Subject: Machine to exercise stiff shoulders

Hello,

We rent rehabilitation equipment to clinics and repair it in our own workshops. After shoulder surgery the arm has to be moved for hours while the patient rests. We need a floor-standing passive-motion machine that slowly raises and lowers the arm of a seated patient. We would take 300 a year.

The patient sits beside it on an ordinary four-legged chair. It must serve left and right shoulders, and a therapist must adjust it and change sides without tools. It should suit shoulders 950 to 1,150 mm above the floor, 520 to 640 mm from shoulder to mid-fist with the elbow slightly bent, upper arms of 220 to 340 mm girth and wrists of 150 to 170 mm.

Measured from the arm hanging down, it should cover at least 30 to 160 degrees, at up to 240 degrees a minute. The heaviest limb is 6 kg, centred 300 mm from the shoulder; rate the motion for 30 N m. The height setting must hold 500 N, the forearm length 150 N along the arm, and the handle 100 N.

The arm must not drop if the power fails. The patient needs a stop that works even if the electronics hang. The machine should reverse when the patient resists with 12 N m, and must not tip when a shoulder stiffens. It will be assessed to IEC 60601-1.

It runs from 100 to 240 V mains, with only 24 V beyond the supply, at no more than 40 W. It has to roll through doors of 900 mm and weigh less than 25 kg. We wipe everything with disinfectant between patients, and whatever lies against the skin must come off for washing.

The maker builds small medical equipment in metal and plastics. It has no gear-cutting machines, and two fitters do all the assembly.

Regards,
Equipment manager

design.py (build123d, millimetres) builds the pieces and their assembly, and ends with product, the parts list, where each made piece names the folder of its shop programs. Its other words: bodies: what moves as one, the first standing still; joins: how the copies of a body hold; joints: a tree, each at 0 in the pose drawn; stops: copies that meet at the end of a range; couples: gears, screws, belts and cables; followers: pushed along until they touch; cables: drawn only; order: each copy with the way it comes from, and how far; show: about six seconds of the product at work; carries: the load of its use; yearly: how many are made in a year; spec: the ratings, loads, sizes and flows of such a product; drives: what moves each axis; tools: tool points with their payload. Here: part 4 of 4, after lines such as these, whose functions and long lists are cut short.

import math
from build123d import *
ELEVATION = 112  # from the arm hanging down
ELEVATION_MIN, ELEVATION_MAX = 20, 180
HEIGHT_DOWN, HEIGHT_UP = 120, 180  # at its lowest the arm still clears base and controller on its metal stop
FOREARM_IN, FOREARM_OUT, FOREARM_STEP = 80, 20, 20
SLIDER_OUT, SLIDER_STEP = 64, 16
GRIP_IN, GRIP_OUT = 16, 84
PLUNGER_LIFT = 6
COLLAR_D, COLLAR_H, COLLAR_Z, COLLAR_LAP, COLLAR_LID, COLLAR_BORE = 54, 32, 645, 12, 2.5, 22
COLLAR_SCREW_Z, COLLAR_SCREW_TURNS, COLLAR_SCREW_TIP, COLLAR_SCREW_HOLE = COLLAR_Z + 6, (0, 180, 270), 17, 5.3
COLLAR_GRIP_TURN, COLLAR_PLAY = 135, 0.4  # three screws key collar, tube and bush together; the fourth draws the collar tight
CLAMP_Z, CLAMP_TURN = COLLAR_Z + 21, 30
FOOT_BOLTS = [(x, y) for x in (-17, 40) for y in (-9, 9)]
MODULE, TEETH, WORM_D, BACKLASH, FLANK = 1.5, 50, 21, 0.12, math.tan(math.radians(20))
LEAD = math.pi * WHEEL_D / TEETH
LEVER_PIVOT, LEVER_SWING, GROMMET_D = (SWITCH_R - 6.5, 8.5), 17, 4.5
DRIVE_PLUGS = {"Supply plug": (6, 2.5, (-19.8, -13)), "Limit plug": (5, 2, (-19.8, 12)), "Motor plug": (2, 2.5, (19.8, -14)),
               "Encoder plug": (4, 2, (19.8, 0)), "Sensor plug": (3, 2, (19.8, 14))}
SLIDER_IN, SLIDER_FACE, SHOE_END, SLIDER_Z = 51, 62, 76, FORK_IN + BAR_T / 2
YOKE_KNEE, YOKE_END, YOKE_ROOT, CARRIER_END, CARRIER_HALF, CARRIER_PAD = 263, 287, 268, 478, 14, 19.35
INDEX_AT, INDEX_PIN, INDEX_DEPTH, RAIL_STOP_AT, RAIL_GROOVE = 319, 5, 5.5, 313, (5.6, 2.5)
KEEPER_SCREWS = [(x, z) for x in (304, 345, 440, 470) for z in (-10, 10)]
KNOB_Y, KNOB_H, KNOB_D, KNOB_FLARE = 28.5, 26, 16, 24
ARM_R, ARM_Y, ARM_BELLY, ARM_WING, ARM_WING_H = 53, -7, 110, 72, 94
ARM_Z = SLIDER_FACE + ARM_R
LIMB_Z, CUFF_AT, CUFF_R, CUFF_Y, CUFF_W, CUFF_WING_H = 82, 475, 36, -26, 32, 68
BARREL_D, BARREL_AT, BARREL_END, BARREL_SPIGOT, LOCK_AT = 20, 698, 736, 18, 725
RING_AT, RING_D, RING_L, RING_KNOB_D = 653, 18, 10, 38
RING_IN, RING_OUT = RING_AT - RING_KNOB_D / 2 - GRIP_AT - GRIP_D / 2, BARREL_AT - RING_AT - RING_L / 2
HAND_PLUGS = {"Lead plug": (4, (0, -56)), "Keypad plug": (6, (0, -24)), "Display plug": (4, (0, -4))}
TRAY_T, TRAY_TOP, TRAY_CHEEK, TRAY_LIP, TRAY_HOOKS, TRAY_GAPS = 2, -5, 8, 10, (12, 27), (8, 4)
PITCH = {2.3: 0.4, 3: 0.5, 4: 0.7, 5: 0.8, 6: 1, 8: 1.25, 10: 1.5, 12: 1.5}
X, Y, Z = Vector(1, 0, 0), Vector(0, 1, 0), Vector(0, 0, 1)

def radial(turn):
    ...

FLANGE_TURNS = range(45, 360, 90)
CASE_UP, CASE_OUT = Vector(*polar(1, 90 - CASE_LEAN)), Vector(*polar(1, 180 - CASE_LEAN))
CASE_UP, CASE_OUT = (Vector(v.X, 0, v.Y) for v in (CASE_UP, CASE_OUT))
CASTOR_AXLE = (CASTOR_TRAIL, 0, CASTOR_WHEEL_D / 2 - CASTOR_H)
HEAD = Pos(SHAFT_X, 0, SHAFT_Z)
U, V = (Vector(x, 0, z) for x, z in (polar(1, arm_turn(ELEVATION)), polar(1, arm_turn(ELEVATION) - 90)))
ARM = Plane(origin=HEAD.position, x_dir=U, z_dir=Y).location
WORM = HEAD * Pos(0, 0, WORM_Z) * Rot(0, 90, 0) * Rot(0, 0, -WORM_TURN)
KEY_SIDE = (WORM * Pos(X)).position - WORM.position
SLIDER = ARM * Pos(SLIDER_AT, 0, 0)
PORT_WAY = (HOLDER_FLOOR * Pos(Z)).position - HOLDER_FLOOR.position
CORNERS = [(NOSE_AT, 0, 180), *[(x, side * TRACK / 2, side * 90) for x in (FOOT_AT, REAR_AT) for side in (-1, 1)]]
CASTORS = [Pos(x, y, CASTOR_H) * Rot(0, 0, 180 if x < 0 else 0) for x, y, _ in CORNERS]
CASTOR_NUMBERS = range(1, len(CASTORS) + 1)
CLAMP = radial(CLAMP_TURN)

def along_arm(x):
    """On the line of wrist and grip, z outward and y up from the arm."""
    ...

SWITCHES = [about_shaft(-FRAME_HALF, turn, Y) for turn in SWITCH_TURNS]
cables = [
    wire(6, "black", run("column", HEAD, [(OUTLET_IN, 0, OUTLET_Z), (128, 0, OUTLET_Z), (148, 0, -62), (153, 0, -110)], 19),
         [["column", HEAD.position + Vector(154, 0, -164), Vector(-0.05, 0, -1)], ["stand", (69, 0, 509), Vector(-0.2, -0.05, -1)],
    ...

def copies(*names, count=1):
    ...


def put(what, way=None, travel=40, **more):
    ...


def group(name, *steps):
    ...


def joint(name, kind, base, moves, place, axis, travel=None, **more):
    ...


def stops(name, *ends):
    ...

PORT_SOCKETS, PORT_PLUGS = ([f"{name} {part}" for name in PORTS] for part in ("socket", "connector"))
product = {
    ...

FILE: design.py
    "joints": [
        joint("column clamp", "screw", "stand", "column knob", Pos(0, 0, CLAMP_Z), CLAMP, [0, 6 * 360], pitch=PITCH[8], comes_out=True),
        # the gas spring carries head and arm, 75 N, while the clamp is open
        joint("height", "slide", "stand", "column", Pos(0, 0, COLLAR_Z), Z, [-HEIGHT_DOWN, HEIGHT_UP], after={"column clamp": 180},
              holds_by=copies("Pressure pad", "Inner column")),
        # at every setting slider, pad block and cradle keep 25 mm from bracket, shells and collar,
        # and the forearm 25 from the controller and about 50 from the base
        joint("elevation", "hinge", "column", "arm", HEAD, Y, [ELEVATION_MIN - ELEVATION, ELEVATION_MAX - ELEVATION]),
        joint("worm", "hinge", "column", "worm", WORM, X),
        *[joint(f"limit {k}", "hinge", "column", f"switch lever {k}", place * Pos(*LEVER_PIVOT), Y, [0, LEVER_SWING])
          for k, place in enumerate(SWITCHES, 1)],
        joint("slider pin", "slide", "slider", "slider plunger knob", SLIDER * Pos(0, KNOB_Y, SLIDER_Z), V, [0, PLUNGER_LIFT],
              holds_by=copies("Slider plunger knob", "Slider plunger")),
        joint("upper arm", "slide", "arm", "slider", SLIDER * Pos(0, 0, SLIDER_Z), U, [0, SLIDER_OUT], after={"slider pin": PLUNGER_LIFT},
              holds_by=copies("Slider plunger knob", "Inner bar")),
        joint("forearm pin", "slide", "arm", "forearm plunger knob", ARM * Pos(INDEX_AT, KNOB_Y, 0), V, [0, PLUNGER_LIFT],
              holds_by=copies("Forearm plunger knob", "Forearm plunger")),
        joint("forearm", "slide", "arm", "forearm", ARM * Pos(CARRIER_END, 0, 0), U, [-FOREARM_IN, FOREARM_OUT], after={"forearm pin": PLUNGER_LIFT},
              holds_by=copies("Forearm plunger knob", "Rail")),
        joint("grip lock", "screw", "forearm", "lock knob", along_arm(LOCK_AT), V, [0, 7 * 360], pitch=PITCH[5], comes_out=True),
        joint("grip", "slide", "forearm", "grip", along_arm(BARREL_AT), U, [-GRIP_IN, GRIP_OUT],
              after={"grip lock": 180, "ring clamp": 360, "stop ring": -RING_IN},
              holds_by=copies("Lock knob", "Grip rod")),
        joint("stop ring", "slide", "grip", "stop ring", along_arm(RING_AT), U, [-RING_IN, RING_OUT], after={"ring clamp": 360},
              holds_by=copies("Stop knob", "Grip rod")),
        joint("ring clamp", "screw", "stop ring", "stop knob", along_arm(RING_AT), V, [0, 7 * 360], pitch=PITCH[5], comes_out=True),
        # a castor holds swivel and wheel only while its pedal is down; the pedal is drawn as part of the fork
        *[joint(f"swivel {k}", "hinge", "stand", f"castor {k}", place, Z, holds_by=[f"Castor fork-{k}", f"Castor stem-{k}"])
          for k, place in enumerate(CASTORS, 1)],
        *[joint(f"roll {k}", "hinge", f"castor {k}", f"castor wheel {k}", place * Pos(*CASTOR_AXLE), Y,
                holds_by=[f"Castor wheel-{k}", f"Castor fork-{k}"]) for k, place in enumerate(CASTORS, 1)],
    ],
    "stops": [
        *stops("height", (-HEIGHT_DOWN, "Guide piston", "Column buffer"), (HEIGHT_UP, "Gas spring cylinder", "Gas spring rod")),
        *stops("upper arm", (0, "Pad block", "Inner bar"), (SLIDER_OUT, "Pad block", "Inner bar")),
        *stops("forearm", (-FOREARM_IN, "Rail", "Rail stop screw"), (FOREARM_OUT, "Rail", "Rail stop screw")),
        *stops("grip", (-GRIP_IN, "Rod washer", "Guide barrel"), (GRIP_OUT, "Stop ring", "Guide barrel")),
        *stops("stop ring", (-RING_IN, "Stop knob", "Grip"), (RING_OUT, "Stop ring", "Guide barrel")),
    ],
    "followers": [{"joint": f"limit {k}", "between": [f"Switch lever-{k}", "Limit cam-1"], "toward": -1} for k in (1, 2)],
    "couples": [{"follows": "worm", "drive": "elevation", "ratio": -TEETH, "between": copies("Worm", "Worm wheel")}],
    # 2.4 N m x 50 x 0.35 = 42 N m at the driver's current limit; 33 rpm under load / 50 = 240 degrees a minute; the worm locks itself
    # The board's hardware cuts that limit to the rated 30 N m above 134 degrees, and to 13 N m on the down stroke. Within it the microcontroller
    # sets the limit angle by angle, and reverses when the current leaves a window about what it has learnt there, on either side: behind the worm
    # a resistance first lowers the current of the down stroke, by 8 mA for each N m, and raises that of the up stroke by 29. With 50 mA to
    # each side going down and 170 going up, it reverses at 6 to 10 N m of resistance.
    "drives": [{"joint": "elevation", "by": copies("Gearmotor", "Gearmotor shaft"), "rated": 30, "peak": 42, "speed": 4, "brake": False}],
    # a limb of 6 kg, centred 300 mm from the shaft, on its three supports
    "tools": [{"on": "Forearm carrier-1", "at": (ARM * Pos(300, ARM_Y, (ARM_Z + LIMB_Z) / 2)).position, "payload_kg": 6}],
    "carries": [{"on": ["Arm cradle-1"], "newtons": 31}, {"on": ["Wrist cradle-1"], "newtons": 20}, {"on": ["Grip-1"], "newtons": 8}],
    # 100 to 240 V: mains plug > two-core lead > the inlet of the sealed, fused power supply; nothing else carries mains
    # 24 V, 4.2 A: power supply > its lead > the holder's socket > power switch > head cable (drive board J1) and controller lead (controller board J1)
    # 24 V motor rail, 1.5 A by the driver's current limit: fuse F1 > relay K1 > H-bridge U1 > motor plug J2 > gearmotor
    # 5 V, 30 mA from the drive board's regulator: microcontroller, comparator, motor encoder (J3) and angle sensor (J4)
    # 5 V, 50 mA from the controller board's regulator: microcontroller, keypad (J2), display (J3) and piezo sounder (5 mA)
    # stop button, first contact: 24 V > stop lead > head cable > coil of K1, so it cuts the motor rail without software
    # stop button, second contact: ground > stop lead > head cable > microcontroller, which stops the bridge and sees that the rail falls
    # limit switches (J5): each opens the H-bridge's input for its own direction
    # the mains lead is 2.5 m long, and the leads of controller and stop button are coiled to reach 1.5 m; all are drawn short
    "cables": cables,
    # For a right shoulder the stand is wheeled to that side of the chair, and the three supports change sides without tools, each by one
    # thumb screw: the slider goes onto the outer bar (block screw), the cuff's post turns round (post screw), and the cross bar turns
    # over (tip screw). Those screws, the grip's, the hand knobs and all screws and nuts that bear on ABS stay dry; every other thread in metal
    # takes medium threadlocker.
    # The gear chamber is greased before its cap goes on.
    "order": [
        put("Base beam"), put("Base foot-1", -Y), put("Base foot-2", Y), put("Base leg", X), put("Base plate", Z),
        put(copies("Castor boss", count=len(CASTORS)), -Z), *[put(f"Tube cap-{k}", radial(turn)) for k, (*_, turn) in enumerate(CORNERS, 1)],
        *[put([f"Castor {part}-{k}" for part in ("stem", "fork", "wheel")], -Z) for k in CASTOR_NUMBERS],
        put("Power supply", Z), put(copies("Supply screw", count=2), Z),
        group("mast", put("Head bracket"), put("Column socket", -Z, 60), put("Inner column", -Z, 100),
              group("collar", put("Guide bush"), put("Pressure pad", CLAMP, 15), put("Collar", Z)), put("@collar", -Z, 420),
              group("spring", put(["Gas spring rod", "Gas spring cylinder"]), put("Spring end-2", Z, 20)), put("@spring", Z, 850),
              put("Guide piston", -Z, 260), put("Piston screw", X, 15)),
        # with the mast pushed home, the spring's rod stands out of the flange, and is held by its flats while its end is screwed on
        group("column", put("Column flange"), put("Outer column", Z), put("Holder plate", -X), put("Column buffer", Z, 530), put("@mast", Z, 540),
              put("Spring end-1", -Z, 20), *[put(f"Collar screw-{k}", radial(turn), 15) for k, turn in enumerate(COLLAR_SCREW_TURNS, 1)],
              put("Collar lock screw", radial(COLLAR_GRIP_TURN), 15), put("Column knob", CLAMP, 15)),
        put("@column", Z, 30), *[put(f"Flange {part}-{k}", path=[Z * 20, radial(turn) * 80]) for part in ("washer", "bolt")
                                 for k, turn in enumerate(FLANGE_TURNS, 1)],
        group("cap", put("Gear cap"), put(["Shaft bearing inner-2", "Shaft bearing outer-2"], Y, 20), put(["Grommet-1", "Grommet-2"], -Y, 10),
              *[put([f"Limit switch-{k}", f"Switch lever-{k}"], Y, 15) for k in (1, 2)], put(copies("Switch screw", count=4), Y, 15)),
        group("axle", put("Output shaft"), put("Wheel key", V, 10), put("Worm wheel", -Y, 60), put("Stop pin", Y, 25), put("Limit cam", -Y, 40),
              put(["Angle sensor", "Angle sensor rotor"], Y, 40), put(["Shaft bearing inner-1", "Shaft bearing outer-1"], Y, 30)),
        group("worm shaft", put("Worm shaft"), put("Worm", X, 80), put("Worm pin", KEY_SIDE, 20),
              put(["Worm bearing inner-2", "Worm bearing outer-2"], X, 30),
              put("Worm key", KEY_SIDE, 10)),
        group("motor", put(["Gearmotor", "Gearmotor shaft"]), put("Motor key", KEY_SIDE, 10), put("Coupling", -X, 20),
              put("Coupling screw", -KEY_SIDE, 10)),
        group("board", put("Drive board"), put(list(DRIVE_PLUGS), X, 10)),
        group("drive", put("Gear frame"), put("Grommet-3", Y, 10), put(copies("Cap dowel", count=2), -Y, 15),
              put(copies("Stop screw", count=2), -Y, 45), put(["Worm bearing inner-1", "Worm bearing outer-1"], X, 90), put("@axle", -Y, 65),
              put(copies("Sensor screw", count=2), Y, 15),
              put("@worm shaft", X, 90, lead=LEAD, at=WORM.position), put("Motor mount", X, 25), put(copies("Mount screw", count=2), X, 30),
              put("@cap", -Y, 30), put(copies("Cap screw", count=4), -Y, 20), put(copies("Board spacer", count=4), X, 10), put("@board", X, 15),
              put(copies("Board screw", count=4), X, 15), put("@motor", X, 40), put(copies("Motor bolt", count=4), X, 60),
              put("Wiper ring-1", Y, 15), put("Wiper ring-2", -Y, 15)),
        put("@drive", Z, 30), *[put(f"Head bolt-{k}", path=[-Z * 20, X * math.copysign(60, x)]) for k, (x, _) in enumerate(FOOT_BOLTS, 1)],
        put("Inner shell", Y, 50), put(copies("Shell screw", count=10)[5:], Y, 20), put("Head cable bush", -Y, 40),
        put("Outer shell", -Y, 50), put(copies("Shell screw", count=5), -Y, 20),
        group("rail", put("Rail"), put("Cross bar", U, 50), put("Tip screw", -Y, 25),
              group("guide", put("Guide holder"), put("Guide barrel", -U, 30), put("Rod bush-1", U, 15), put("Rod bush-2", -U, 15)),
              put("@guide", -U, 30), put(copies("Holder screw", count=2), -U, 20),
              group("grip", put("Grip"), put("Grip rod", U, 30), put("Grip screw", V, 50), put("Stop ring", U, 115), put("Stop knob", V, 15)),
              put("@grip", -U, 65),
              put("Rod washer", U, 10), put("Rod screw", U, 15), put("Lock knob", V, 15)),
        group("forearm", put("Forearm carrier"), put("@rail", V, 30), put("Rail stop screw", -Y, 15), put("Rail keeper", V, 20),
              put(copies("Keeper screw", count=len(KEEPER_SCREWS)), V, 20),
              put("Forearm cover", V, 55), put("Cover screw-1", -Y, 15), put(["Cover screw-2", "Cover screw-3"], Y, 15),
              put(["Forearm plunger", "Forearm plunger knob"], V, 35),
              group("cuff", put("Cuff post"), put(copies("Post dowel", count=2), V, 15), put("Wrist cradle", Y, 20),
                    put(copies("Cuff screw", count=2), Y, 15), put("Wrist hook tape", -V, 30), put("Wrist wing tape", -Y, 10),
                    put("Wrist pad tape", Y, 10), put("Wrist pad", V + Y, 110), put("Wrist strap", in_place="threaded")),
              put("@cuff", -V, 25), put("Post screw", -V, 35)),
        group("inner bar", put("Inner bar"), put("Hub plate-2", -Y, 15),
              group("slider", put("Slider"), put(["Block dowel-1", "Block dowel-2", "Slider insert"], -V, 15),
                    put(["Slider plunger", "Slider plunger knob"], V, 25), put("Arm cradle", Y, 20), put(copies("Cradle screw", count=2), Y, 15),
                    put("Arm hook tape", -V, 30), put("Arm wing tape", V, 65), put("Arm pad tape-1", Y, 10), put("Arm pad tape-2", V, 30),
                    put("Arm pad", V + Y, 150), put("Arm strap", in_place="threaded")),
              put("@slider", V, 90), put("Pad block", -V, 20), put("Block screw", -V, 60)),
        group("outer bar", put("Outer bar"), put("Hub plate-1", Y, 15)),
        put("@inner bar", Y, 20), put("Shaft screw-2", Y, 20), put("@forearm", U, 40), put(["Bar screw-3", "Bar screw-4"], Y, 20),
        put("@outer bar", -Y, 20), put("Shaft screw-1", -Y, 20), put(["Bar screw-1", "Bar screw-2"], -Y, 20),
        group("tray", put("Controller tray"), put(copies("Tray stud", count=3), CASE_OUT, 12)),
        # the four sockets are soldered into a harness on the bench, and its two push-on tabs go onto the switch
        group("holder", put("Controller holder"), put(PORT_SOCKETS, PORT_WAY, 18), put(copies("Socket nut", count=4), -PORT_WAY, 15),
              put("Power switch", -Y, 25),
              put("@tray", CASE_OUT, 12), *[put(copies(name, count=3), -CASE_OUT, 70) for name in ("Tray washer", "Tray nut")]),
        put("@holder", -X, 30), put(copies("Holder fixing", count=4), X, 15),
        group("front", put("Controller front"), put("Display", -CASE_OUT, 20), put("Keypad", CASE_OUT, 10), put("Helper label", CASE_OUT, 10)),
        group("hand board", put("Controller board"), put(list(HAND_PLUGS), CASE_OUT, 10)),
        group("controller", put("Controller back"), put("@hand board", CASE_OUT, 15), put("Lead bush", CASE_OUT, 15), put("@front", CASE_OUT, 20),
              put(copies("Case screw", count=4), -CASE_OUT, 20)),
        put("@controller", path=[CASE_UP * (TRAY_LIP + 16), CASE_OUT * 60]), put(["Stop pendant", "Stop button"], Z, 75),
        put(PORT_PLUGS, -PORT_WAY, 15), put("Mains connector", X, 30), put("Mains plug", Z, 20),
    ],
    "show": [
        {"move": {"column clamp": 180, "forearm pin": PLUNGER_LIFT, "slider pin": PLUNGER_LIFT, "grip lock": 180}, "seconds": 0.4},
        {"move": {"height": -100, "forearm": -2 * FOREARM_STEP, "upper arm": SLIDER_STEP, "elevation": 30 - ELEVATION}, "seconds": 1.4},
        {"move": {"column clamp": 0, "forearm pin": 0, "slider pin": 0}, "seconds": 0.4},
        {"move": {"elevation": 175 - ELEVATION, "grip": 35}, "seconds": 2.4},
        {"move": {"elevation": 60 - ELEVATION, "grip": 0}, "seconds": 1.8},
    ],
    "spec": {"grams": 19500, "volts": 24, "watts": 40,
             "loads": [{"joint": "elevation", "newton_metres": 30}, {"joint": "height", "newtons": 500}, {"joint": "forearm", "newtons": 150},
                       {"on": "Grip-1", "newtons": 100}]},
}
